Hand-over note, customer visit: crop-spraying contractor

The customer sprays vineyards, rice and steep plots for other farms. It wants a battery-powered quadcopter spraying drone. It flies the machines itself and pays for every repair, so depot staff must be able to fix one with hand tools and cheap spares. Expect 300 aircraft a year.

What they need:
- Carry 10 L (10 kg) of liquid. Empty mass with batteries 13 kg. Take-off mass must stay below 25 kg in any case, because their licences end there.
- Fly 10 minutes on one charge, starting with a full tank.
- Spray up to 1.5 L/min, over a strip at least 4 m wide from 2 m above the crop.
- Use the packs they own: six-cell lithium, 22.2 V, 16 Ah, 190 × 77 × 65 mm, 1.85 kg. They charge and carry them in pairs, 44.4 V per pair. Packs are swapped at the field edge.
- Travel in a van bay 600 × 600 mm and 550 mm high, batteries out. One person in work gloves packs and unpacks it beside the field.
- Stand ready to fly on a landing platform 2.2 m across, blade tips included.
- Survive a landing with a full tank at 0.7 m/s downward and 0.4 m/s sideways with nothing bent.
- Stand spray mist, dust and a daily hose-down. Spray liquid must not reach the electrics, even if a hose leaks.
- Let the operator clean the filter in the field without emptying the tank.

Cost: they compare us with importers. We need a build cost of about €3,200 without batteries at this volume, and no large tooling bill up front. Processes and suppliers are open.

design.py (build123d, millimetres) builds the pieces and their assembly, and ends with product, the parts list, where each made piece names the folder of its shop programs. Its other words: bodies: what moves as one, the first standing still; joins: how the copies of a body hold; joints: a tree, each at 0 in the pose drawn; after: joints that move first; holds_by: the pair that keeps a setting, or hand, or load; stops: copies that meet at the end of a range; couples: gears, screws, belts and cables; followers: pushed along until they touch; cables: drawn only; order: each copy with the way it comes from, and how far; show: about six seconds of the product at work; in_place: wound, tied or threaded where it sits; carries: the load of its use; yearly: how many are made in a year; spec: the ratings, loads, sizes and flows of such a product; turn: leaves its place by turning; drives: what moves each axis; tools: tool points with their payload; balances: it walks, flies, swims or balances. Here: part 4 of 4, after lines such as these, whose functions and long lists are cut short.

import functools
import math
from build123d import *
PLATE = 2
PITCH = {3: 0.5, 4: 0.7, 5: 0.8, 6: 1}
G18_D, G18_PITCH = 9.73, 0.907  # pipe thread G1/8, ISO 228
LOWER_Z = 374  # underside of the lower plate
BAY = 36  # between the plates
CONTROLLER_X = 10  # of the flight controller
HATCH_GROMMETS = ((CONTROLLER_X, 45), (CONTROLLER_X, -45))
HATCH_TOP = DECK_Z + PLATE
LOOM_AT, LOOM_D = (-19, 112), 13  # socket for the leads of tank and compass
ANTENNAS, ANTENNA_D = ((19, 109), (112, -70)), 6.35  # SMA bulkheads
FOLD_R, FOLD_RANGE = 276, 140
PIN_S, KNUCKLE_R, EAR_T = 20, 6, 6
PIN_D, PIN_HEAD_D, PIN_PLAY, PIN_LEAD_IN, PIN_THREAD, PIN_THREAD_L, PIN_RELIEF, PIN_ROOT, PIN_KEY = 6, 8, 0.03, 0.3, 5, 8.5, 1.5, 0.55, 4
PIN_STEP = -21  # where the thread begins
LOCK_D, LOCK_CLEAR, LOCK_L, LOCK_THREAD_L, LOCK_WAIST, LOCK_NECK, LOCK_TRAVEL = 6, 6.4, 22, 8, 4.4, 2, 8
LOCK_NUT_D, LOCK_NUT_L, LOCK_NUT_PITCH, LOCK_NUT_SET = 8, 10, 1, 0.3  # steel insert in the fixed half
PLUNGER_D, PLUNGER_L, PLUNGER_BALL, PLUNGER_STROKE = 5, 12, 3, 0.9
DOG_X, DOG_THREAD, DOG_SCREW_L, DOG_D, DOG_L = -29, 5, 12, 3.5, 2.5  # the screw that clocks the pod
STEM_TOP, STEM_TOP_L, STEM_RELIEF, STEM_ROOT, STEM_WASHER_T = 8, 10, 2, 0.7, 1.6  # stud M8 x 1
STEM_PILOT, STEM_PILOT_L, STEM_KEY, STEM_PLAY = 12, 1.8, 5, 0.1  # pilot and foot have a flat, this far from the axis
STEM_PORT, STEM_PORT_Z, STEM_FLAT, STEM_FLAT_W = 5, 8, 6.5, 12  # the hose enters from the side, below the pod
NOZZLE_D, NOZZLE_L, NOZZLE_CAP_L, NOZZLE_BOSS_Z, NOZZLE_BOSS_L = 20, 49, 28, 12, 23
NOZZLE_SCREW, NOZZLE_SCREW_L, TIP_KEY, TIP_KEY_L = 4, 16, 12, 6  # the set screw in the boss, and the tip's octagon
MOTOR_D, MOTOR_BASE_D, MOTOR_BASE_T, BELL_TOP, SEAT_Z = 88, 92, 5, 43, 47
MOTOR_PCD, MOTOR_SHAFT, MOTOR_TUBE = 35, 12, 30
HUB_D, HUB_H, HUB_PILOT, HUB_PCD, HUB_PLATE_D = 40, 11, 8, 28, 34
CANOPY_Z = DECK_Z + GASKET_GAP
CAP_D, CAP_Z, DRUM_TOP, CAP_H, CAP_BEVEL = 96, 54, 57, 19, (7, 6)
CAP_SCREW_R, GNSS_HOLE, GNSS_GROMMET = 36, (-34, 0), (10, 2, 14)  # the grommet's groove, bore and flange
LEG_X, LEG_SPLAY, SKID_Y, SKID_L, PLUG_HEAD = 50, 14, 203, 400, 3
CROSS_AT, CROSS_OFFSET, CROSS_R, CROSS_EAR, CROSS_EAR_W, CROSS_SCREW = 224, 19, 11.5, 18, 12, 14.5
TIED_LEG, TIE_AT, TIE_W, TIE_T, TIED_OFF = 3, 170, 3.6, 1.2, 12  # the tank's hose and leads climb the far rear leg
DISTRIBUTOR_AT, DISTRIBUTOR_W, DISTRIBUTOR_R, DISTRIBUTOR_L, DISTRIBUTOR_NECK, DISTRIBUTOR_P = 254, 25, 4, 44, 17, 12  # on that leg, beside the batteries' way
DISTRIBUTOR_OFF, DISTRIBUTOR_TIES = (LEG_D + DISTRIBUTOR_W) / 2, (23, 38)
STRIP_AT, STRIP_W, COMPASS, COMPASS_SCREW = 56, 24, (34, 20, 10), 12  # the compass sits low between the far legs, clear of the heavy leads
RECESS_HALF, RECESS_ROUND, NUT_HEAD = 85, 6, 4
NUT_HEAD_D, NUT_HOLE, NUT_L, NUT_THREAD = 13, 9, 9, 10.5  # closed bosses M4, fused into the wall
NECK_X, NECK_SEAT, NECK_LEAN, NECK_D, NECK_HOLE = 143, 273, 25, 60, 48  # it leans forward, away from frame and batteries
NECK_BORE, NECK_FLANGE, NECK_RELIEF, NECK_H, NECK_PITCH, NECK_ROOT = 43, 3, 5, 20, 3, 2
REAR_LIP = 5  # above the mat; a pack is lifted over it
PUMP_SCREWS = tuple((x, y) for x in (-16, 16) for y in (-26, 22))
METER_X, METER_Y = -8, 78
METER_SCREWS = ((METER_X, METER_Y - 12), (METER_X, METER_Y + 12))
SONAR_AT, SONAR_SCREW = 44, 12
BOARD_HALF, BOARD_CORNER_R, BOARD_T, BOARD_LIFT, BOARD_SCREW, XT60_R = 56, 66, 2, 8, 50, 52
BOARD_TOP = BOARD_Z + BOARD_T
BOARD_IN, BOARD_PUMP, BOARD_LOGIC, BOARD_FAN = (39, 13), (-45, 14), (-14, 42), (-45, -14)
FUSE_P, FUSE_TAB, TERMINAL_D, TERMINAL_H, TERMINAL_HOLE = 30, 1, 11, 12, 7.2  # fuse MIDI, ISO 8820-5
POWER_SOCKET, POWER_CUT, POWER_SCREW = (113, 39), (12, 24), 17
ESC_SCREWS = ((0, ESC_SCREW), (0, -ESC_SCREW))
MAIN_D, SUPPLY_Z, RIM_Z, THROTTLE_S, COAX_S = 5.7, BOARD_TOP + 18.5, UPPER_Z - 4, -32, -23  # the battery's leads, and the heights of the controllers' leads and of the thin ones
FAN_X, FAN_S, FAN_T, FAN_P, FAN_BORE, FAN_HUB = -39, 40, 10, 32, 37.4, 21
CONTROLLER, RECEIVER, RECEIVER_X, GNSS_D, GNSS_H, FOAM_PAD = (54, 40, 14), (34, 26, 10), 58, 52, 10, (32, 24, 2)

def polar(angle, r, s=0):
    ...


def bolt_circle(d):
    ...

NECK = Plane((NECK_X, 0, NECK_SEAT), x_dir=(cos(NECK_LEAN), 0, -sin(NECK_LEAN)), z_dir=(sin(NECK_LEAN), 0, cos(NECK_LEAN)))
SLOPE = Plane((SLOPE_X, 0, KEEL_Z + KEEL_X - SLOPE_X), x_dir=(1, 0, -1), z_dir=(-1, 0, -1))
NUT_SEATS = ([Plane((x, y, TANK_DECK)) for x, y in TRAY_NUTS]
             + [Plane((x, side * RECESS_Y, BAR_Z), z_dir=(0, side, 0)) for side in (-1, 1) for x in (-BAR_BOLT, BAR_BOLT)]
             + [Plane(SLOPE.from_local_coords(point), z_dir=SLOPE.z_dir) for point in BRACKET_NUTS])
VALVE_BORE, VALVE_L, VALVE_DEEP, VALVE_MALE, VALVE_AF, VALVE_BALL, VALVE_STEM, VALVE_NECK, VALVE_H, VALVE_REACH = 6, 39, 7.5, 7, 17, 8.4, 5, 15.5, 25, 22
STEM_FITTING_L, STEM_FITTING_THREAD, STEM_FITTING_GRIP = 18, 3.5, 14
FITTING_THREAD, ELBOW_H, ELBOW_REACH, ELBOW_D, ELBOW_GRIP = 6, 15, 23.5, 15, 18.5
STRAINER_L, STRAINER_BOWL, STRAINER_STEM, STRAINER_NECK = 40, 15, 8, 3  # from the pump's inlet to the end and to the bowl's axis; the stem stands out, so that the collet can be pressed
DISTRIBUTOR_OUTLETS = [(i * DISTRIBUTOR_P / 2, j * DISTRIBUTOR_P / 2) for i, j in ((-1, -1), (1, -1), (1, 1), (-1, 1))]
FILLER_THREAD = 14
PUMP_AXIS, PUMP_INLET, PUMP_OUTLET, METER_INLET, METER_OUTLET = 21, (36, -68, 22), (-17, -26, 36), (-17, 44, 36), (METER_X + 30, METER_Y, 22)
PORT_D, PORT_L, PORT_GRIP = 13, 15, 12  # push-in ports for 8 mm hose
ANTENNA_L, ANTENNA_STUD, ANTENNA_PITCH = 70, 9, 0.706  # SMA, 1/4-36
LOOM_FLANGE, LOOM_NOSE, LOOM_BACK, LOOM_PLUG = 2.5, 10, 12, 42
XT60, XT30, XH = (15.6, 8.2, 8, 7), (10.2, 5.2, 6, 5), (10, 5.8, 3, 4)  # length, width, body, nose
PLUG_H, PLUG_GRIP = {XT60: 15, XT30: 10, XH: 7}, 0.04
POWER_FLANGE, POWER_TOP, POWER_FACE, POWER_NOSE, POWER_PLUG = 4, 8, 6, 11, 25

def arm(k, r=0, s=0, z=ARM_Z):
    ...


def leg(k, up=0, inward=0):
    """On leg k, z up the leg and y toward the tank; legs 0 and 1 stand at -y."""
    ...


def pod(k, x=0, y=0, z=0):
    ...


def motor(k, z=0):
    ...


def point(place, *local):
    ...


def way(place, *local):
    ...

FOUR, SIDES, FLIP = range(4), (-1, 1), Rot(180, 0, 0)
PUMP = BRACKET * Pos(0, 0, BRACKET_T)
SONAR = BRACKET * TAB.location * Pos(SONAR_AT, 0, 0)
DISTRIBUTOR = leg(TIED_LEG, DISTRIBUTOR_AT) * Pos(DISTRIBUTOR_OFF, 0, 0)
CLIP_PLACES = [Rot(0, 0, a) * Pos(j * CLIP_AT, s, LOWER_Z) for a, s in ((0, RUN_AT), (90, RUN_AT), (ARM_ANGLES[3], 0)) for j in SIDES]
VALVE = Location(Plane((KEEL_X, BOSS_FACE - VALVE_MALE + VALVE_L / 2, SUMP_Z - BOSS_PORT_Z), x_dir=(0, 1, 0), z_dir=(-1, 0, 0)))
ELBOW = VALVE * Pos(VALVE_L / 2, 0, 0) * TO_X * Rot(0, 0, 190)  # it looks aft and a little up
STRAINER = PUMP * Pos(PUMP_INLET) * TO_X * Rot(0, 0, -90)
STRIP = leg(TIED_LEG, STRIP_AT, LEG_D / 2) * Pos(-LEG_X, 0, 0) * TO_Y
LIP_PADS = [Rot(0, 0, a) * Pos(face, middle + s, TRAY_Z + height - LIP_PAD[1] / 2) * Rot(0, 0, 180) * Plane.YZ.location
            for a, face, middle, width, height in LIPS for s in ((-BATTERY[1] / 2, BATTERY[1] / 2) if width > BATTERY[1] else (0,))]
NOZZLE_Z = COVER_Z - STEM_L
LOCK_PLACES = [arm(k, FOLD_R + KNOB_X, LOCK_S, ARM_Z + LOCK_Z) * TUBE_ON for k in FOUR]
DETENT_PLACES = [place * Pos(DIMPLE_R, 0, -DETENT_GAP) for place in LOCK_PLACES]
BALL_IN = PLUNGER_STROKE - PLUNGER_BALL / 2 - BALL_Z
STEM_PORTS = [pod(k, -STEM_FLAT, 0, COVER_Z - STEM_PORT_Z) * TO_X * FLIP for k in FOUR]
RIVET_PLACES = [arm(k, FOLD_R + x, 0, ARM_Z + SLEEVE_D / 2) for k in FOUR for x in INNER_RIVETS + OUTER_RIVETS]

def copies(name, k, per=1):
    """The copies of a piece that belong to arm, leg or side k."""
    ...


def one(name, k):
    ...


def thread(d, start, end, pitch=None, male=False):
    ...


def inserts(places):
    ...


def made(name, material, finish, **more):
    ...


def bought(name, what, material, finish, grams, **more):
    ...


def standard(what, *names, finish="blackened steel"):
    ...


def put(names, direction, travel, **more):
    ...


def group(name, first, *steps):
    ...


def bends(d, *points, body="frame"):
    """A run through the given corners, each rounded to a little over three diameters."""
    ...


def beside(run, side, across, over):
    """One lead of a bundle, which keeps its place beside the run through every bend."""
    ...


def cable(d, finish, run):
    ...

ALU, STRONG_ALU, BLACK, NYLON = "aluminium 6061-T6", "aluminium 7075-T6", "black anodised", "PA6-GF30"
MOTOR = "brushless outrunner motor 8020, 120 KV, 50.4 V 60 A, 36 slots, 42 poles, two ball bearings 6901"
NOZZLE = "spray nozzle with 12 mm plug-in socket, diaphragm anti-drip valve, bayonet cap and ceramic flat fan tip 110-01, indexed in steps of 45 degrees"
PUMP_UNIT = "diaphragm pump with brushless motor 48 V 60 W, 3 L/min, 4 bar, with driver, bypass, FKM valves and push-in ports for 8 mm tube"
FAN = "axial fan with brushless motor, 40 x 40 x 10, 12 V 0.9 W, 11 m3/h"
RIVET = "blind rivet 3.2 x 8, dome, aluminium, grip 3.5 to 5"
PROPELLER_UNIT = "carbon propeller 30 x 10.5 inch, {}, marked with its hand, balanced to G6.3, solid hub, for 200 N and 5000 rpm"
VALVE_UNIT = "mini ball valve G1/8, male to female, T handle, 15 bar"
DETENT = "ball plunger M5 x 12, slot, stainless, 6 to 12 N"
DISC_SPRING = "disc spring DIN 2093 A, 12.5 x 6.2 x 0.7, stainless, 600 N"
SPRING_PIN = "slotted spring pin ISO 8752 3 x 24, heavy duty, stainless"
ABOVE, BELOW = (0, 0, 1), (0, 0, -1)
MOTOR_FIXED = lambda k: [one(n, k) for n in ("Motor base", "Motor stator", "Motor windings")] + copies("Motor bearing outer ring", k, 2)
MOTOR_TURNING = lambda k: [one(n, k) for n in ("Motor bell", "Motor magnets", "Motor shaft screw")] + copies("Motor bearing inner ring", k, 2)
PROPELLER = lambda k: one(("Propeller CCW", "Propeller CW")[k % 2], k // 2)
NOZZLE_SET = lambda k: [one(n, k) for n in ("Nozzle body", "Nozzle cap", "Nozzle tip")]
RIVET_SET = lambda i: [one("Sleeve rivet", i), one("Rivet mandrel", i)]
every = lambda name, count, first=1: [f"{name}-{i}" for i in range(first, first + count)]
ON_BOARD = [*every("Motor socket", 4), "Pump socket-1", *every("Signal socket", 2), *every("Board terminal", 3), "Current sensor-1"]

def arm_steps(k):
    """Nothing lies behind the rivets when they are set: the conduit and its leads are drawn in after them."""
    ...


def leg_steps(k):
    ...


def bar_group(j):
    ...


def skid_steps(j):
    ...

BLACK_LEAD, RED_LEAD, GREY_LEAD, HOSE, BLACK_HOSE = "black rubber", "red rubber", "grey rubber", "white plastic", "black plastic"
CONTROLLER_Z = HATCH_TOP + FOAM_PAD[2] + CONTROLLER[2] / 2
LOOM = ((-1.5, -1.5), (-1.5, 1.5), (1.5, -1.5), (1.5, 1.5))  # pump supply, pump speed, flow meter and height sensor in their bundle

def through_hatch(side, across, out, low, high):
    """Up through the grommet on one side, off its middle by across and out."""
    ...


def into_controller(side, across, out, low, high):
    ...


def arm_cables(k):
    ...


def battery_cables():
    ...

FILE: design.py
def tank_cables():
    on = lambda p, x=0, y=0, z=0: point(PUMP, p[0] + x, p[1] + y, p[2] + z)
    on_leg = lambda *rows, inward=0: [point(leg(TIED_LEG, up), off, inward, 0) for up, off in rows]
    wide = TIED_OFF + 5  # round the cross clamp
    climb = lambda inward=0, off=TIED_OFF: on_leg((TIE_AT - 28, -off), (CROSS_AT - 40, -off), (CROSS_AT - 16, -wide), (CROSS_AT + 16, -wide), (CROSS_AT + 40, -off), (DISTRIBUTOR_AT + DISTRIBUTOR_L, -off), inward=inward)
    riser = on_leg((TIE_AT - 28, TIED_OFF), (CROSS_AT - 40, TIED_OFF), (CROSS_AT - 6, DISTRIBUTOR_OFF), (DISTRIBUTOR_AT + PORT_GRIP - 1, DISTRIBUTOR_OFF))
    hoses = [cable(8, HOSE, bends(8, *points)) for points in (
        (point(ELBOW, ELBOW_REACH - ELBOW_GRIP + 1, 0, ELBOW_H), point(ELBOW, ELBOW_REACH + 11, 0, ELBOW_H), *[on(PUMP_INLET, STRAINER_L + out) for out in (5, 1 - PORT_GRIP)]),
        (on(PUMP_OUTLET, 0, 1 - PORT_GRIP), on(METER_INLET, 0, PORT_GRIP - 1)),
        (on(METER_OUTLET, 1 - PORT_GRIP), on(METER_OUTLET, 32), (-104, 80, 78), (-62, 152, 98), *riser))]
    plug = LOWER_Z - LOOM_FLANGE - LOOM_PLUG
    into_plug = lambda y=0: [(LOOM_AT[0], LOOM_AT[1] + y, plug - below) for below in (14, 0)]

    def lead(d, finish, lane, *head):
        run = beside(bends(4, (-85, 143, 121), (-38, 146, 121), *climb(), *into_plug()), (0, 0, 1), *lane)
        return cable(d, finish, bends(d, *head, run[0][1] - run[0][2] * 12, run[0][1])[:-1] + run)
    compass = [point(STRIP, x, 0, PLATE + COMPASS[2] / 2) for x in (COMPASS[0] / 2, LEG_X - 12)]
    return [*hoses,
            lead(3, BLACK_LEAD, LOOM[0], on((3, -84, 22)), on((3, -104, 22))),
            lead(2, GREY_LEAD, LOOM[1], on((-3, -84, 22)), on((-3, -104, 22))),
            lead(2, GREY_LEAD, LOOM[2], on((METER_X + 16, METER_Y - 14, 8)), on((30, METER_Y - 14, 8)), on((30, -125, 8))),
            lead(2, GREY_LEAD, LOOM[3], point(SONAR, 0, -17, -6), point(SONAR, 0, -80, -6)),
            cable(2, GREY_LEAD, bends(2, *compass, *climb(-3.8, TIED_OFF - 2), *into_plug(4)))]


def deck_cables():
    small, top, radio = BOARD_TOP + XH[2] + PLUG_H[XH], CONTROLLER_Z + CONTROLLER[2] / 2, CONTROLLER_Z - 1
    puck = CANOPY_Z + DRUM_TOP + FOAM_PAD[2] + GNSS_H / 2
    slack = [(*polar(180 + 60 * i, -GNSS_HOLE[0]), top + 22 - 2.5 * i) for i in range(6)]  # lets the canopy be laid aside
    from_loom = lambda s: [(LOOM_AT[0] + s, LOOM_AT[1], z) for z in (LOWER_Z + LOOM_BACK, RIM_Z - 1)]
    aerial = lambda i, side, *between: [*[(*ANTENNAS[i], z) for z in (LOWER_Z + ANTENNA_STUD, RIM_Z)], *[(x, y, RIM_Z) for x, y in between], *through_hatch(side, 3, 3, RIM_Z, radio),
                                        (RECEIVER_X - 8, side * 30, radio), (RECEIVER_X - 8, side * RECEIVER[1] / 2, radio)]
    pump = (BOARD_PUMP[0] + XT30[1] / 2, BOARD_PUMP[1], BOARD_TOP + XT30[2] + PLUG_H[XT30] - 2)
    return [*[cable(2, GREY_LEAD, bends(2, *points)) for points in (
        ((CONTROLLER_X + CONTROLLER[0] / 2, 0, radio), (RECEIVER_X - RECEIVER[0] / 2, 0, radio)),
        ((-GNSS_D / 2, 0, puck), (*GNSS_HOLE, puck), *slack, (-10, 5, top + 9), (-10, 5, top)),
        ((*BOARD_LOGIC, small), (*BOARD_LOGIC, small + 7), *into_controller(1, 0, -4, small + 7, CONTROLLER_Z)),
        ((*BOARD_FAN, small), (*BOARD_FAN, small + 7), *through_hatch(-1, -3, 3, small + 7, CONTROLLER_Z), (FAN_X + 4, -34, CONTROLLER_Z - 2), (FAN_X + 4, -FAN_S / 2, CONTROLLER_Z - 2)))],
        cable(3, BLACK_LEAD, bends(3, *from_loom(-2.5), (LOOM_AT[0] - 2.5, 30, RIM_Z - 1), (pump[0] + 10, *pump[1:]), pump)),
        cable(3, GREY_LEAD, bends(3, *from_loom(2.5), (LOOM_AT[0] + 2.5, HATCH_GROMMETS[0][1] + 3, RIM_Z - 1), *into_controller(1, -2, 3, RIM_Z - 1, CONTROLLER_Z + 3))),
        *[cable(1.8, BLACK_LEAD, bends(1.8, *points)) for points in (aerial(0, 1, (ANTENNAS[0][0], 56)), aerial(1, -1, (72, COAX_S), (34, COAX_S)))]]


UNLOCKED = 360 * LOCK_TRAVEL / PITCH[LOCK_D]
PARKED, SHUT = 15, 90  # before an arm folds, the blades are turned clear of each other
each = lambda joint, value: {joint.format(k + 1): value for k in FOUR}
spin = lambda turns: {**{f"rotor {k + 1}": 360 * turns for k in FOUR}, "pump": 360 * turns, "fan": 360 * turns}

product = {
    "name": "Ten-litre spraying quadcopter",
    "yearly": 300,
    "pieces": {
        **made("Lower plate", STRONG_ALU, BLACK), **made("Upper plate", ALU, BLACK), **made("Hatch", ALU, BLACK), **made("Corner block", ALU, BLACK), **made("Side rail", ALU, BLACK),
        **made("Root clamp", ALU, BLACK), **made("Inner tube", ALU, BLACK), **made("Outer tube", ALU, BLACK), **made("Fixed fold", ALU, BLACK),
        **made("Moving fold", ALU, BLACK),
        **made("Lock screw", "stainless steel 303", "blackened steel", threads=[thread(LOCK_D, (0, 0, -LOCK_L), (0, 0, LOCK_THREAD_L - LOCK_L), male=True)]),
        **made("Hinge pin", "stainless steel 303", "blackened steel", threads=[thread(PIN_THREAD, (0, 0, PIN_STEP - PIN_RELIEF), (0, 0, PIN_STEP - PIN_THREAD_L), male=True)]),
        **made("Cable liner", "acetal (POM)", "black plastic"), **made("Conduit bush", "acetal (POM)", "black plastic"),
        **made("Motor pod", ALU, BLACK), **made("Pod cover", ALU, BLACK), **made("Lead bush", "silicone", "black rubber"),
        **made("Thermal pad", "silicone", "grey rubber"),  # gap filler with ceramic, 3 W/m K
        **made("Nozzle stem", ALU, BLACK, threads=[thread(STEM_TOP, (0, 0, STEM_PILOT_L + STEM_RELIEF), (0, 0, STEM_TOP_L), 1, True)]),
        **made("Propeller plate", ALU, BLACK),
        **made("Canopy", "ASA", "black plastic"), **made("Cap", "ASA", "black plastic"), **made("Canopy gasket", "silicone", "black rubber"), **made("Foam pad", "foam", "grey foam"),
        **made("Board housing", "ABS V0", "black plastic"), **made("Housing gasket", "foam", "black foam"), **made("Compass strip", ALU, BLACK),
        **made("Leg socket", ALU, BLACK), **made("Leg", STRONG_ALU, BLACK), **made("Cross clamp", ALU, BLACK), **made("Tank bar", ALU, BLACK), **made("Skid", STRONG_ALU, BLACK),
        **made("Skid tee", NYLON, "black plastic"), **made("Bar plug", ALU, BLACK),
        **made("Tank", "HDPE", "#e6eaea plastic"),
        **made("Filler neck", "HDPE", "#e6eaea plastic", threads=[thread(NECK_D, (0, 0, NECK_FLANGE + NECK_RELIEF), (0, 0, NECK_H), NECK_PITCH, True)]),
        **made("Outlet boss", "HDPE", "#e6eaea plastic"),
        **made("Battery tray", "aluminium 5052-H32", "aluminium"), **made("Battery mat", "foam", "#b4b8ba foam"), **made("Lip pad", "rubber EPDM", "grey rubber"),
        **made("Pump bracket", "aluminium 5052-H32", BLACK), **made("Power board", "FR4", "black plastic"),

        **bought("Motor base", MOTOR, "aluminium", BLACK, 80, threads=[thread(4, (x, y, 0), (x, y, 8)) for x, y in bolt_circle(MOTOR_PCD)]),
        **bought("Motor stator", MOTOR, "silicon steel", "steel", 190), **bought("Motor windings", MOTOR, "copper", "copper", 95),
        **bought("Motor bearing outer ring", MOTOR, "bearing steel", "steel", 7), **bought("Motor bearing inner ring", MOTOR, "bearing steel", "steel", 4),
        **bought("Motor bell", MOTOR, "aluminium", BLACK, 75, threads=[thread(3, (x, y, SEAT_Z), (x, y, SEAT_Z - 8.5)) for x, y in bolt_circle(HUB_PCD)]),
        **bought("Motor magnets", MOTOR, "steel and NdFeB", "blackened steel", 125), **bought("Motor shaft screw", MOTOR, "steel", "steel", 4),
        **bought("Propeller CCW", PROPELLER_UNIT.format("anticlockwise"), "carbon fibre laminate", "#2b2b2b plastic", 105),
        **bought("Propeller CW", PROPELLER_UNIT.format("clockwise"), "carbon fibre laminate", "#2b2b2b plastic", 105),
        **bought("Motor controller", "potted sensorless brushless speed controller 50.4 V 80 A, 84 x 35 x 19, IP67, with leads, stops without a signal", "aluminium and resin", BLACK, 100,
                 threads=inserts(ESC_SCREWS)),
        **bought("Nozzle body", NOZZLE, "acetal", "black plastic", 28, threads=[thread(NOZZLE_SCREW, *[(-x, 0, -NOZZLE_BOSS_Z) for x in (NOZZLE_BOSS_L, STEM_PILOT / 2)])]),
        **bought("Nozzle cap", NOZZLE, "acetal", "black plastic", 10), **bought("Nozzle tip", NOZZLE, "ceramic in acetal", "black plastic", 2),
        **bought("Pump body", PUMP_UNIT, "aluminium, copper and PP", BLACK, 250, threads=inserts(PUMP_SCREWS)),
        **bought("Pump rotor", PUMP_UNIT, "stainless steel 420 and NdFeB", "stainless steel", 90), **bought("Pump collet", PUMP_UNIT, "acetal", "black plastic", 0.3, flexible=True),
        **bought("Flow meter", "turbine flow meter 0.3 to 6 L/min, 5 V pulse output, push-in ports for 8 mm hose", "acetal with brass inserts", "black plastic", 45, threads=inserts(METER_SCREWS)),
        **bought("Height sensor", "sealed ultrasonic distance sensor 0.3 to 7 m, 5 V", "ABS with brass inserts", "black plastic", 18, threads=inserts((0, j * SONAR_SCREW) for j in SIDES)),
        **bought("Battery", "lithium polymer battery pack 6S 22.2 V 16 Ah 15C, with protection and thermistor", "lithium polymer", "#c4c8ca plastic", 1850),
        **bought("Battery strap", "hook-and-loop battery strap 20 x 600", "fabric", "#b4b8ba fabric", 12, flexible=True),
        **bought("Battery socket", "anti-spark battery connector 240 A, panel socket", "PA6 with brass inserts", "black plastic", 16, threads=[thread(3, (0, y, 0), (0, y, POWER_FLANGE)) for y in (-POWER_SCREW, POWER_SCREW)]),
        **bought("Battery plug", "anti-spark battery connector 240 A, plug", "PA6", "black plastic", 14),
        **bought("Main fuse", "bolt-down fuse MIDI 58 V 200 A, ISO 8820-5", "copper and PA6", "grey plastic", 5), **bought("Cable lug", "crimp cable lug 10 mm2 with insulating sleeve, hole M5", "copper", "tin", 4),
        **bought("Board terminal", "solder terminal M5 for circuit boards, 250 A", "brass", "tin", 8, threads=[thread(5, (0, 0, -BOARD_T), (0, 0, TERMINAL_H))]),
        **bought("Motor socket", "connector XT60 60 A, board socket", "PA6", "yellow plastic", 4), **bought("Motor plug", "connector XT60 60 A, angled plug", "PA6", "yellow plastic", 4),
        **bought("Pump socket", "connector XT30 30 A, board socket", "PA6", "yellow plastic", 1), **bought("Pump plug", "connector XT30 30 A, angled plug", "PA6", "yellow plastic", 1),
        **bought("Current sensor", "coreless Hall current sensor for circuit boards, 0 to 300 A, 5 V", "silicon in epoxy resin", "black plastic", 0.1),
        **bought("Signal socket", "connector JST XH 3 A, board socket", "PA6", "white plastic", 0.4), **bought("Signal plug", "connector JST XH 3 A, plug", "PA6", "white plastic", 0.3),
        **bought("Flight controller", "agricultural flight controller with gyros, accelerometers, barometer, spray control and a limit for the battery's current, 5 V sensor ports with current limit, 12 V 3 W", "aluminium", BLACK, 55),
        **bought("Receiver", "radio and telemetry receiver 2.4 GHz with two antenna sockets, 5 V 1 W", "ABS", "black plastic", 14),
        **bought("Satellite receiver", "GNSS receiver, 5 V 0.5 W", "ABS", "white plastic", 28),
        **bought("Compass", "sealed three-axis compass, 5 V 0.1 W", "ABS with brass inserts", "black plastic", 10, threads=inserts((j * COMPASS_SCREW, 0) for j in SIDES)),
        **bought("Antenna", "sealed dipole antenna 2.4 GHz with SMA bulkhead", "TPE and brass", "black plastic", 8, threads=[thread(ANTENNA_D, (0, 0, 0), (0, 0, ANTENNA_STUD), ANTENNA_PITCH, True)]),
        **bought("Antenna nut", "SMA panel nut 1/4-36", "brass", "nickel", 0.4, threads=[thread(ANTENNA_D, (0, 0, 0), (0, 0, 2), ANTENNA_PITCH)]),
        **bought("Loom socket", "sealed circular connector 13 mm, 9 pins, 125 V 3 A, IP68, keyed panel socket", "PA6", "black plastic", 6,
                 threads=[thread(LOOM_D, (0, 0, start), (0, 0, start + length), 1, True) for start, length in ((0, LOOM_BACK), (-LOOM_FLANGE, -LOOM_NOSE))]),
        **bought("Loom nut", "panel nut M13 x 1", "PA6", "black plastic", 0.5, threads=[thread(LOOM_D, (0, 0, 0), (0, 0, 4), 1)]),
        **bought("Loom plug", "sealed circular connector 13 mm, 9 pins, 125 V 3 A, IP68, keyed plug with cable grip", "PA6", "black plastic", 10, threads=[thread(LOOM_D, (0, 0, 0), (0, 0, -LOOM_NOSE - 1), 1)]),
        **bought("Vent membrane", "self-adhesive membrane vent on polyester backing, 12 across, IP67", "polyester", "black plastic", 0.05),
        **bought("Fan frame", FAN, "PBT", "black plastic", 10), **bought("Fan rotor", FAN, "PBT", "dark grey plastic", 7),
        **bought("Filler cap", "vented screw cap 60 x 3 with gasket", "PP", "black plastic", 18, threads=[thread(NECK_D, (0, 0, 0), (0, 0, -FILLER_THREAD), NECK_PITCH)]),
        **bought("Valve body", VALVE_UNIT, "brass", "nickel", 45, threads=[thread(G18_D, (-VALVE_L / 2, 0, 0), (VALVE_MALE - VALVE_L / 2, 0, 0), G18_PITCH, True),
                                                                          thread(G18_D, (VALVE_L / 2, 0, 0), (VALVE_L / 2 - VALVE_DEEP, 0, 0), G18_PITCH)]),
        **bought("Valve handle", VALVE_UNIT, "aluminium", "red paint", 6),
        **bought("Strainer", "line strainer with screw-off bowl, 50 mesh, 8 mm plug-in stem to 8 mm tube", "PP", "black plastic", 10),
        **bought("Outlet elbow", "push-in swivel elbow G1/8 with FKM seals, 8 mm tube, 10 bar", "acetal", "black plastic", 7, threads=[thread(G18_D, (0, 0, 0), (0, 0, -FITTING_THREAD), G18_PITCH, True)]),
        **bought("Distributor", "push-in double Y with FKM seals, 8 mm tube to four 6 mm tubes, 10 bar", "acetal", "black plastic", 18),
        **bought("Stem fitting", "push-in fitting M5 with FKM seals and inner hexagon, 6 mm tube, straight, 10 bar", "stainless steel 316", "blackened steel", 5,
                 threads=[thread(STEM_PORT, (0, 0, 0), (0, 0, -STEM_FITTING_THREAD), male=True)]),
        **bought("Nozzle seal", "ORING 7.5x1.5", "rubber FKM", "black rubber", 0.09), **bought("Outlet seal", "ORING 12x1.5", "rubber FKM", "black rubber", 0.14),
        **bought("Cap seal", "ORING 87x2.5", "silicone", "black rubber", 1.6),
        **{name: entry for tie in ("Cable tie", "Compass tie") for name, entry in bought(tie, "cable tie 3.6 x 140", "PA6", "black plastic", 0.6, flexible=True).items()},
        **bought("Distributor tie", "cable tie 3.6 x 200", "PA6", "black plastic", 0.8, flexible=True),
        **bought("Hose clip", "stick-on guide for a 9 mm tube, flat base 16 x 10", "PA6", "black plastic", 0.4),
        **bought("Hose saddle", "stick-on guide for a 6 mm hose, with pliant wings for round tube", "PA6", "black plastic", 0.6),
        **bought("Tank boss", "spin-weld boss for tanks, closed end, with moulded-in brass insert M4, flange 13 x 4, spigot 9 x 9", "HDPE", "#e6eaea plastic", 2, threads=[thread(4, (0, 0, NUT_HEAD), (0, 0, NUT_HEAD - NUT_THREAD))]),
        **bought("Sleeve rivet", RIVET, "aluminium AlMg3.5", BLACK, 0.19, set=True), **bought("Rivet mandrel", RIVET, "mild steel", "blackened steel", 0.22),
        **bought("Dog screw", "set screw with dog point, ISO 4028 M5 x 12", "stainless steel 304", "blackened steel", 1.2, threads=[thread(DOG_THREAD, (0, 0, 0), (0, 0, DOG_L - DOG_SCREW_L), male=True)]),
        **bought("Lock insert", "thin-wall threaded insert M6, outside M8 x 1, 10 long", "stainless steel 430", "stainless steel", 1.8,
                 threads=[thread(LOCK_D, (0, 0, 0), (0, 0, LOCK_NUT_L)), thread(LOCK_NUT_D, (0, 0, 0), (0, 0, LOCK_NUT_L), LOCK_NUT_PITCH, True)]),
        **bought("Detent body", DETENT, "stainless steel 303", "blackened steel", 1.4, threads=[thread(PLUNGER_D, (0, 0, -PLUNGER_L), (0, 0, 0), male=True)]),
        **bought("Detent ball", DETENT, "stainless steel 420", "hardened steel", 0.11),
        **{name: entry for pin in ("Keeper pin", "Cross clamp pin") for name, entry in bought(pin, SPRING_PIN, "stainless spring steel 301", "blackened steel", 0.8, flexible=True).items()},
        **bought("Hinge bush", "wrapped composite bush 6 x 8 x 6", "bronze strip with PTFE lining", "bronze", 1),
        **bought("Hinge washer", "friction washer 6.2 x 12 x 2", "phenolic laminate", "black plastic", 0.2),
        **{name: entry for disc in ("Disc spring", "Lock spring") for name, entry in bought(disc, DISC_SPRING, "stainless spring steel 301", "blackened steel", 0.51, flexible=True).items()},
        **bought("Terminal washer", "spring lock washer M5, DIN 127 B, 5.1 x 9.2 x 1.2", "stainless spring steel 301", "stainless steel", 0.36),
        **bought("Grommet", "rubber grommet for a 20 mm hole, 20 x 15, 2 mm panel", "rubber", "black rubber", 1.99, flexible=True),
        **bought("Roof grommet", "split sealing grommet for a 10 mm hole, 2 mm panel, grips a 2 mm lead, IP66", "rubber EPDM", "black rubber", 0.8, flexible=True),
        **bought("Skid plug", "tube end plug for tube dia. 16 x 1-2", "rubber", "black rubber", 1.5),
        **bought("Plate post", "aluminium round spacer M3 x 36, threaded, outside 6", "aluminium", BLACK, 2, threads=[thread(3, (0, 0, 0), (0, 0, BAY))]),
        **bought("Board standoff", "hexagon standoff M3 x 8, female-female, 5.5 across flats, brass", "brass", "brass", 1.41, threads=[thread(3, (0, 0, 0), (0, 0, BOARD_LIFT))]),
        # Screws without a lock nut are set with medium threadlocker, except in plastics and on the board, whose terminals have spring washers.
        **standard("ISO4762 M3x45", "Corner bolt", "Root bolt"), **standard("ISO10511 M3", "Corner nut", "Root nut", "Fan nut", "Leg nut"),
        **standard("ISO4762 M3x10", "Wing screw"), **standard("ISO4762 M3x12", "Canopy screw", "Cross clamp screw"), **standard("ISO4762 M3x14", "Collar screw"),
        **standard("ISO4762 M3x20", "Propeller screw"), **standard("ISO4762 M4x10", "Motor screw"), **standard("ISO4762 M4x20", "Pod screw"),
        **standard("ISO7380 M3x5", "Board screw"), **standard("ISO7380 M3x6", "Socket screw", "Hatch screw", "Controller screw", "Compass screw"), **standard("ISO7380 M5x12", "Terminal screw", finish="stainless steel"),
        **standard("ISO7380 M3x8", "Rail screw", "Post screw", "Cover screw", "Leg socket screw", "Standoff screw", "Pump screw", "Sensor screw"),
        **standard("ISO7380 M3x16", "Fan screw"), **standard("ISO7380 M3x30", "Leg bolt"), **standard("ISO7380 M4x10", "Tank screw", finish="stainless steel"), **standard("ISO7380 M4x25", "Tank bolt"),
        **standard("TAPPING 2.9x9.5", "Cap screw"), **standard("TAPPING 2.9x13", "Tee screw"), **standard("ISO4026 M3x4", "Bar set screw", "Leg set screw"), **standard("ISO4026 M4x16", "Nozzle screw"),
        **standard("ISO4035 M8x1", "Stem nut", finish="stainless steel"), **standard("CLINCH M3", "Hatch nut", finish="stainless steel"), **standard("ISO7089 M5", "Fuse washer", finish="stainless steel"),
        **standard("ISO7089 M6", "Thrust washer"), **standard("ISO7089 M8", "Stem washer", finish="stainless steel"), **standard("ISO7040 M5", "Hinge nut"), **standard("ISO2338 4x6", "Root dowel", finish="stainless steel"),
    },
    "bodies": {
        "frame": ["Lower plate-1"],
        **{f"arm {k + 1}": [one(n, k) for n in ("Moving fold", "Cable liner", "Lock spring", "Keeper pin", "Detent body", "Outer tube", "Motor pod", "Pod screw", "Dog screw", "Pod cover",
                                                 "Nozzle stem", "Stem washer", "Stem nut", "Stem fitting", "Lead bush", "Nozzle seal", "Nozzle screw")]
           + copies("Hinge bush", k, 2) + copies("Hose saddle", k, 3)[1:]
           + RIVET_SET(4 * k + 2) + RIVET_SET(4 * k + 3) + NOZZLE_SET(k) + MOTOR_FIXED(k) + copies("Cover screw", k, 3) + copies("Motor screw", k, 4) for k in FOUR},
        **{f"lock screw {k + 1}": [one("Lock screw", k)] for k in FOUR}, **{f"detent ball {k + 1}": [one("Detent ball", k)] for k in FOUR},
        **{f"propeller {k + 1}": MOTOR_TURNING(k) + [PROPELLER(k), one("Propeller plate", k)] + copies("Propeller screw", k, 4) for k in FOUR},
        "pump rotor": ["Pump rotor-1"], "fan rotor": ["Fan rotor-1"], "valve handle": ["Valve handle-1"],
    },
    "joins": [
        *[join for k in FOUR for join in (
            [one("Inner tube", k), one("Corner block", k), "clamp"], *[[one("Inner tube", k), c, "clamp"] for c in copies("Root clamp", k, 2)],
            [one("Inner tube", k), one("Fixed fold", k), "glue"], [one("Outer tube", k), one("Moving fold", k), "glue"], [one("Root dowel", k), one("Root clamp", 2 * k + 1), "press"],
            [one("Conduit bush", k), one("Fixed fold", k), "press"], *[[c, one("Moving fold", k), "press"] for c in (one("Cable liner", k), one("Keeper pin", k), *copies("Hinge bush", k, 2))],
            [one("Cross clamp pin", k), one("Cross clamp", k), "press"],
            [one("Outer tube", k), one("Motor pod", k), "clamp"], [one("Hatch nut", k), "Upper plate-1", "press"], [one("Leg", k), one("Cross clamp", k), "clamp"],
            [one("Leg", k), one("Leg socket", k), "clamp"], *[[c, one(held, k), "glue"] for c, held in zip(copies("Hose saddle", k, 3), ("Inner tube", "Outer tube", "Outer tube"))],
            [one("Skid plug", k), one("Skid", k // 2), "press"],  # its ribs grip the tube
            [one("Bar plug", k), one("Tank bar", k // 2), "glue"], *[[held, c, "clamp"] for c in copies("Skid tee", k, 2) for held in (one("Leg", k), one("Skid", k // 2))])],
        *[[c, "Hatch-1", "snap"] for c in every("Grommet", 2)], ["Roof grommet-1", "Canopy-1", "snap"],
        ["Strainer-1", "Pump collet-1", "clamp"],
        # blind rivets are upset behind the wall by their setting tool
        *[[*RIVET_SET(i), "crimp"] for i in range(len(RIVET_PLACES))],

        # plugs hold by their sprung contacts and come off by hand
        *[[one(f"{kind} plug", i), one(f"{kind} socket", i), "press"] for kind, count in (("Motor", 4), ("Pump", 1), ("Signal", 2), ("Battery", 2)) for i in range(count)],
        *[[c, "Power board-1", "solder"] for c in ON_BOARD],
        # pads, vents, clips, foam gasket and mat are self-adhesive
        *[[c, "Lower plate-1", "glue"] for c in every("Hose clip", len(CLIP_PLACES))],
        *[[one("Foam pad", i), c, "glue"] for i, pair in enumerate((("Hatch-1", "Flight controller-1"), ("Hatch-1", "Receiver-1"), ("Canopy-1", "Satellite receiver-1"))) for c in pair],
        *[[c, "Canopy-1", "glue"] for c in every("Vent membrane", 2)], ["Housing gasket-1", "Board housing-1", "glue"], *[[c, "Battery tray-1", "glue"] for c in ("Battery mat-1", *every("Lip pad", len(LIP_PADS)))],
        *[[c, "Tank-1", "weld"] for c in ("Outlet boss-1", "Filler neck-1", *every("Tank boss", len(NUT_SEATS)))],  # spin-welded
        # the straps close by hook and loop and the ties by their ratchet
        *[[strap, c, "tie"] for strap in every("Battery strap", 2) for c in ("Battery tray-1", *every("Battery", 2))], ["Cable tie-1", one("Leg", TIED_LEG), "tie"],
        *[[tie, c, "tie"] for tie in every("Distributor tie", 2) for c in (one("Leg", TIED_LEG), "Distributor-1")],
        *[[tie, c, "tie"] for tie, k in zip(every("Compass tie", 2), (TIED_LEG - 1, TIED_LEG)) for c in (one("Leg", k), "Compass strip-1")],
    ],
    "joints": [
        *[joint for k in FOUR for joint in (
            {"name": f"fold {k + 1}", "type": "hinge", "on": "frame", "moves": f"arm {k + 1}", "at": point(arm(k, FOLD_R, PIN_S)), "axis": [0, 0, 1], "range": [0, FOLD_RANGE],
             "after": {f"lock {k + 1}.turn": UNLOCKED, **({f"rotor {k + 1}": PARKED, f"rotor {(k + 1) % 4 + 1}": PARKED} if k % 2 else {})},
             "holds_by": [one("Hinge washer", k), one("Moving fold", k)]},  # 1.8 kN from the disc springs gives 3.9 N m, or 13 N at the pod; spread, the lock screw holds it
            # 0.9 N m on the knob presses its disc spring flat, with 790 N; one dimple back it still gives 670 N, and full thrust asks for 630 N
            {"name": f"lock {k + 1}", "type": "turn-slide", "on": f"arm {k + 1}", "moves": f"lock screw {k + 1}", "at": point(LOCK_PLACES[k]), "axis": way(LOCK_PLACES[k], 0, 0, 1),
             "range": {"slide": [0, LOCK_TRAVEL], "turn": [0, UNLOCKED]}, "holds_by": [one("Lock spring", k), one("Lock screw", k)]},
            {"name": f"detent {k + 1}", "type": "slide", "on": f"arm {k + 1}", "moves": f"detent ball {k + 1}", "at": point(DETENT_PLACES[k]), "axis": way(DETENT_PLACES[k], 0, 0, -1),
             "range": [-BALL_IN, PLUNGER_STROKE - BALL_IN]},
            {"name": f"rotor {k + 1}", "type": "hinge", "on": f"arm {k + 1}", "moves": f"propeller {k + 1}", "at": point(motor(k, SEAT_Z)), "axis": [0, 0, 1 - k % 2 * 2]})],
        {"name": "pump", "type": "hinge", "on": "frame", "moves": "pump rotor", "at": point(PUMP, 0, 0, PUMP_AXIS), "axis": [0, 1, 0]},
        {"name": "fan", "type": "hinge", "on": "frame", "moves": "fan rotor", "at": [FAN_X, 0, HATCH_TOP], "axis": [0, 0, 1]},
        {"name": "valve", "type": "hinge", "on": "frame", "moves": "valve handle", "at": point(VALVE), "axis": way(VALVE, 0, 0, -1), "range": [0, SHUT], "holds_by": ["Valve handle-1", "Valve body-1"]},
    ],
    "stops": [stop for k in FOUR for stop in ({"joint": f"fold {k + 1}", "at": 0, "between": [one("Moving fold", k), one("Fixed fold", k)]},
                                              {"joint": f"fold {k + 1}", "at": FOLD_RANGE, "between": [one("Motor pod", k), one("Fixed fold", (k + 1) % 4)]})],
    "couples": [{"follows": f"lock {k + 1}.slide", "drive": f"lock {k + 1}.turn", "ratio": PITCH[LOCK_D] / 360, "between": [one("Lock screw", k), one("Lock insert", k)]} for k in FOUR],
    "followers": [{"joint": f"detent {k + 1}", "between": [one("Detent ball", k), one("Lock screw", k)], "toward": -1} for k in FOUR],
    "drives": [
        *[{"joint": f"rotor {k + 1}", "by": [one("Motor stator", k), one("Motor magnets", k)], "rated": 2.5, "peak": 4.5, "speed": 4400 * 6} for k in FOUR],
        {"joint": "pump", "by": ["Pump body-1", "Pump rotor-1"], "rated": 0.12, "peak": 0.18, "speed": 3000 * 6},
        {"joint": "fan", "by": ["Fan frame-1", "Fan rotor-1"], "rated": 0.0004, "peak": 0.0008, "speed": 6000 * 6},
    ],
    "tools": [{"on": "Tank-1", "at": [0, 0, 190], "payload_kg": 10}],  # the load is the liquid in the tank, and the work is done at the four nozzles
    "balances": True,  # it flies
    # Supply rails; the first feeds the power board, and the others leave it:
    #   44.4 V (50.4 full): two 6S 16 Ah 15C packs in series, 70 A in hover, 230 A for seconds; 8 AWG leads through two 240 A anti-spark plugs and a slow 200 A fuse. Pulling either plug cuts every drive.
    #   44.4 V to each motor controller (80 A; 57 A peak): XT60 and two 12 AWG leads; three 12 AWG phase leads through the arm to the stator; throttle from the flight controller.
    #   44.4 V, fused 3 A, to the pump's own driver (1.4 A): XT30, the loom connector and a two-core lead; a second lead brings its speed signal from the flight controller.
    #   12 V 1 A (0.5 A drawn) from the board's converter, which limits its own current and bears 100 V: the fan, behind a 0.25 A fuse of its own, and the flight controller,
    #   whose limited 5 V ports feed receiver, satellite receiver, compass, flow meter and height sensor. The receiver has two antennas under the frame, on coaxial leads.
    #   The board's current sensor has a small 5 V regulator behind the same converter, and reports to the flight controller over the third core of that one's supply lead.
    #   There is no brake, encoder or stop button: the radio disarms the motors, and each controller stops when its signal is lost.
    #   Motors, controllers, pump and sensors come with small plugs and bullet connectors on their leads; these are not drawn
    # The hoses are polyurethane: white 8 x 6 from the valve through strainer, pump and meter to the distributor, black 6 x 4 from there under each arm to its nozzle.
    # Three of the black ones cross above the batteries, in white sleeves of soft PVC, 9 x 7
    "cables": [*[c for k in FOUR for c in arm_cables(k)], *battery_cables(), *tank_cables(), *deck_cables()],
    "order": [  # the board goes into the open housing first; lugs and plugs follow with their leads, and the upper plate closes the notches last. The phase leads are drawn through each arm before its pod goes on
        {"put": ["Lower plate-1"]}, put("Board housing-1", ABOVE, 10),
        put(every("Board standoff", 4) + every("Plate post", 4), ABOVE, 40), put(every("Standoff screw", 4) + every("Post screw", 4), BELOW, 40),
        group("board", "Power board-1", put(ON_BOARD, ABOVE, 10)), put("@board", ABOVE, 45), put(every("Board screw", 4), ABOVE, 35),
        put(every("Thermal pad", 4), ABOVE, 40), put(every("Motor controller", 4), ABOVE, 40), put(every("Controller screw", 8), BELOW, 10),
        put(["Loom socket-1", *every("Antenna", 2)], BELOW, 15), put(["Loom nut-1", *every("Antenna nut", 2)], ABOVE, 25),
        put(every("Battery socket", 2), ABOVE, 25), put(every("Socket screw", 4), BELOW, 15),
        put("Main fuse-1", ABOVE, 35), put([*every("Cable lug", 2), "Fuse washer-1"], ABOVE, 35), put(every("Terminal washer", 3), ABOVE, 35), put(every("Terminal screw", 3), ABOVE, 35),
        put([*every("Motor plug", 4), "Pump plug-1", *every("Signal plug", 2)], ABOVE, 30),
        put(every("Leg socket", 4), BELOW, 10), put(every("Leg socket screw", 16), ABOVE, 12),
        put(every("Side rail", 4), ABOVE, 45), put(every("Rail screw", 12), BELOW, 12),
        put(every("Corner block", 4), ABOVE, 45), put(every("Corner bolt", 8) + every("Wing screw", 8), ABOVE, 50), put(every("Corner nut", 8), BELOW, 10),
        put([one("Root clamp", 2 * k) for k in FOUR], ABOVE, 45),
        *[step for k in FOUR for step in arm_steps(k)],
        put("Housing gasket-1", ABOVE, 10), group("deck", "Upper plate-1", put(every("Hatch nut", 4), BELOW, 10)),
        put("@deck", ABOVE, 20), put(every("Root bolt", 8) + every("Post screw", 4, 5), ABOVE, 50), put(every("Root nut", 8), BELOW, 10),
        group("hatch", "Hatch-1", put(every("Grommet", 2), ABOVE, 10), put(["Fan frame-1", "Fan rotor-1"], ABOVE, 10), put(every("Fan screw", 2), ABOVE, 20), put(every("Fan nut", 2), BELOW, 10),
              put(every("Foam pad", 2), ABOVE, 10), put(["Flight controller-1", "Receiver-1"], ABOVE, 10)),
        put("@hatch", ABOVE, 20), put(every("Hatch screw", 4), ABOVE, 12),
        group("pump", "Pump bracket-1", put("Height sensor-1", BELOW, 10), put(every("Sensor screw", 2), ABOVE, 10),
              put(["Pump body-1", "Pump rotor-1", "Pump collet-1"], (0, 1, 0), 160), put("Flow meter-1", SLOPE.z_dir, 10), put(every("Pump screw", 6), -SLOPE.z_dir, 10), put("Strainer-1", SLOPE.x_dir, 15)),
        group("tank", "Tank-1", *[put(one("Tank boss", i), seat.z_dir, 12) for i, seat in enumerate(NUT_SEATS)], put("Outlet boss-1", BELOW, 10), put("Filler neck-1", NECK.z_dir, 10),
              put("Outlet seal-1", (0, 1, 0), 10), put(["Valve body-1", "Valve handle-1"], (0, 1, 0), 12, lead=G18_PITCH, at=point(VALVE)), put("Outlet elbow-1", (0, 1, 0), 10),
              put("@pump", SLOPE.z_dir, 20), put(every("Tank screw", 4, 5), SLOPE.z_dir, 14),
              put("Battery tray-1", ABOVE, 25), put(every("Tank screw", 4), ABOVE, 14), put(every("Lip pad", len(LIP_PADS)), ABOVE, 15), put("Battery mat-1", ABOVE, 25), put("Filler cap-1", NECK.z_dir, 20)),
        bar_group(0), bar_group(1),
        group("hung tank", "@tank", *[step for j in (0, 1) for step in (put(f"@bar {j + 1}", way(leg(2 * j), 0, -1, 0), 30), put(copies("Tank bolt", j, 2), (0, 2 * j - 1, 0), 30))]),
        put("@hung tank", BELOW, 30), *[step for k in FOUR for step in leg_steps(k)], *skid_steps(0), *skid_steps(1),
        group("compass", "Compass strip-1", put("Compass-1", way(STRIP, 0, 0, 1), 10), put(every("Compass screw", 2), way(STRIP, 0, 0, -1), 10)), put("@compass", way(STRIP, 0, 0, 1), 15),
        put("Distributor-1", way(DISTRIBUTOR, 1, 0, 0), 15), {"put": ["Cable tie-1", *every("Distributor tie", 2), *every("Compass tie", 2)], "in_place": "tied"},
        put(every("Hose saddle", 12), BELOW, 45), put(every("Hose clip", len(CLIP_PLACES)), BELOW, 15), put("Loom plug-1", BELOW, 15),
        group("canopy", "Canopy-1", put(every("Vent membrane", 2), BELOW, 20), put("Foam pad-3", ABOVE, 10), put("Satellite receiver-1", ABOVE, 10), put("Roof grommet-1", ABOVE, 10),
              put("Cap seal-1", ABOVE, 20), put("Cap-1", ABOVE, 20), put(every("Cap screw", 3), BELOW, 60)),
        put("Canopy gasket-1", ABOVE, 20), put("@canopy", ABOVE, 25), put(every("Canopy screw", 8), ABOVE, 30),
        *[{"put": [pack], "path": [[0, 0, REAR_LIP + 0.5], [-270, 0, 0]]} for pack in every("Battery", 2)],
        {"put": every("Battery strap", 2), "in_place": "tied"}, put(every("Battery plug", 2), BELOW, 15),
        put([PROPELLER(k) for k in FOUR], ABOVE, 15), put(every("Propeller plate", 4), ABOVE, 10), put(every("Propeller screw", 16), ABOVE, 25),
    ],
    "show": [
        {"move": {**each("lock {}.turn", UNLOCKED), "valve": SHUT}, "seconds": 0.6}, {"move": each("fold {}", 70), "seconds": 1.1},
        {"move": each("fold {}", 0), "seconds": 1.1}, {"move": {**each("lock {}.turn", 0), "valve": 0}, "seconds": 0.6},
        {"move": spin(8), "seconds": 3.2, "steady": True},
    ],
    "carries": [{"on": ["Tank-1"], "newtons": 100}],
    "spec": {
        "grams": 13000,
        "volts": 44.4,
        "flows": [  # one passage from filler to tips, given as the stretches between its hoses
            {"of": "water", "bar": 0, "in": point(NECK.location, 0, 0, 10), "out": point(ELBOW, ELBOW_REACH - 2, 0, ELBOW_H), "open": {"valve": 0}, "shut": {"valve": SHUT}, "bore": 4},
            {"of": "water", "bar": 4, "in": point(STRAINER, 0, 0, STRAINER_L - 2), "out": point(PUMP, PUMP_OUTLET[0], PUMP_OUTLET[1] - 2, PUMP_OUTLET[2]), "bore": 3},
            {"of": "water", "bar": 4, "in": point(PUMP, METER_INLET[0], METER_INLET[1] + 2, METER_INLET[2]), "out": point(PUMP, METER_OUTLET[0] - 2, *METER_OUTLET[1:]), "bore": 3},
            *[{"of": "water", "bar": 4, "in": point(DISTRIBUTOR, 0, 0, 2), "out": point(DISTRIBUTOR, x, y, DISTRIBUTOR_L - 2), "bore": 3.5} for x, y in DISTRIBUTOR_OUTLETS],
            {"of": "water", "bar": 4, "in": point(STEM_PORTS[0], 0, 0, STEM_FITTING_L - 2), "out": point(pod(0), 0, 0, NOZZLE_Z - NOZZLE_L - 35.5), "bore": 0.8},
        ],
        "loads": [{"on": one("Motor base", k), "newtons": 120, "way": [0, 0, 1]} for k in FOUR],  # full thrust, which the propeller puts in through the bearings
    },
}
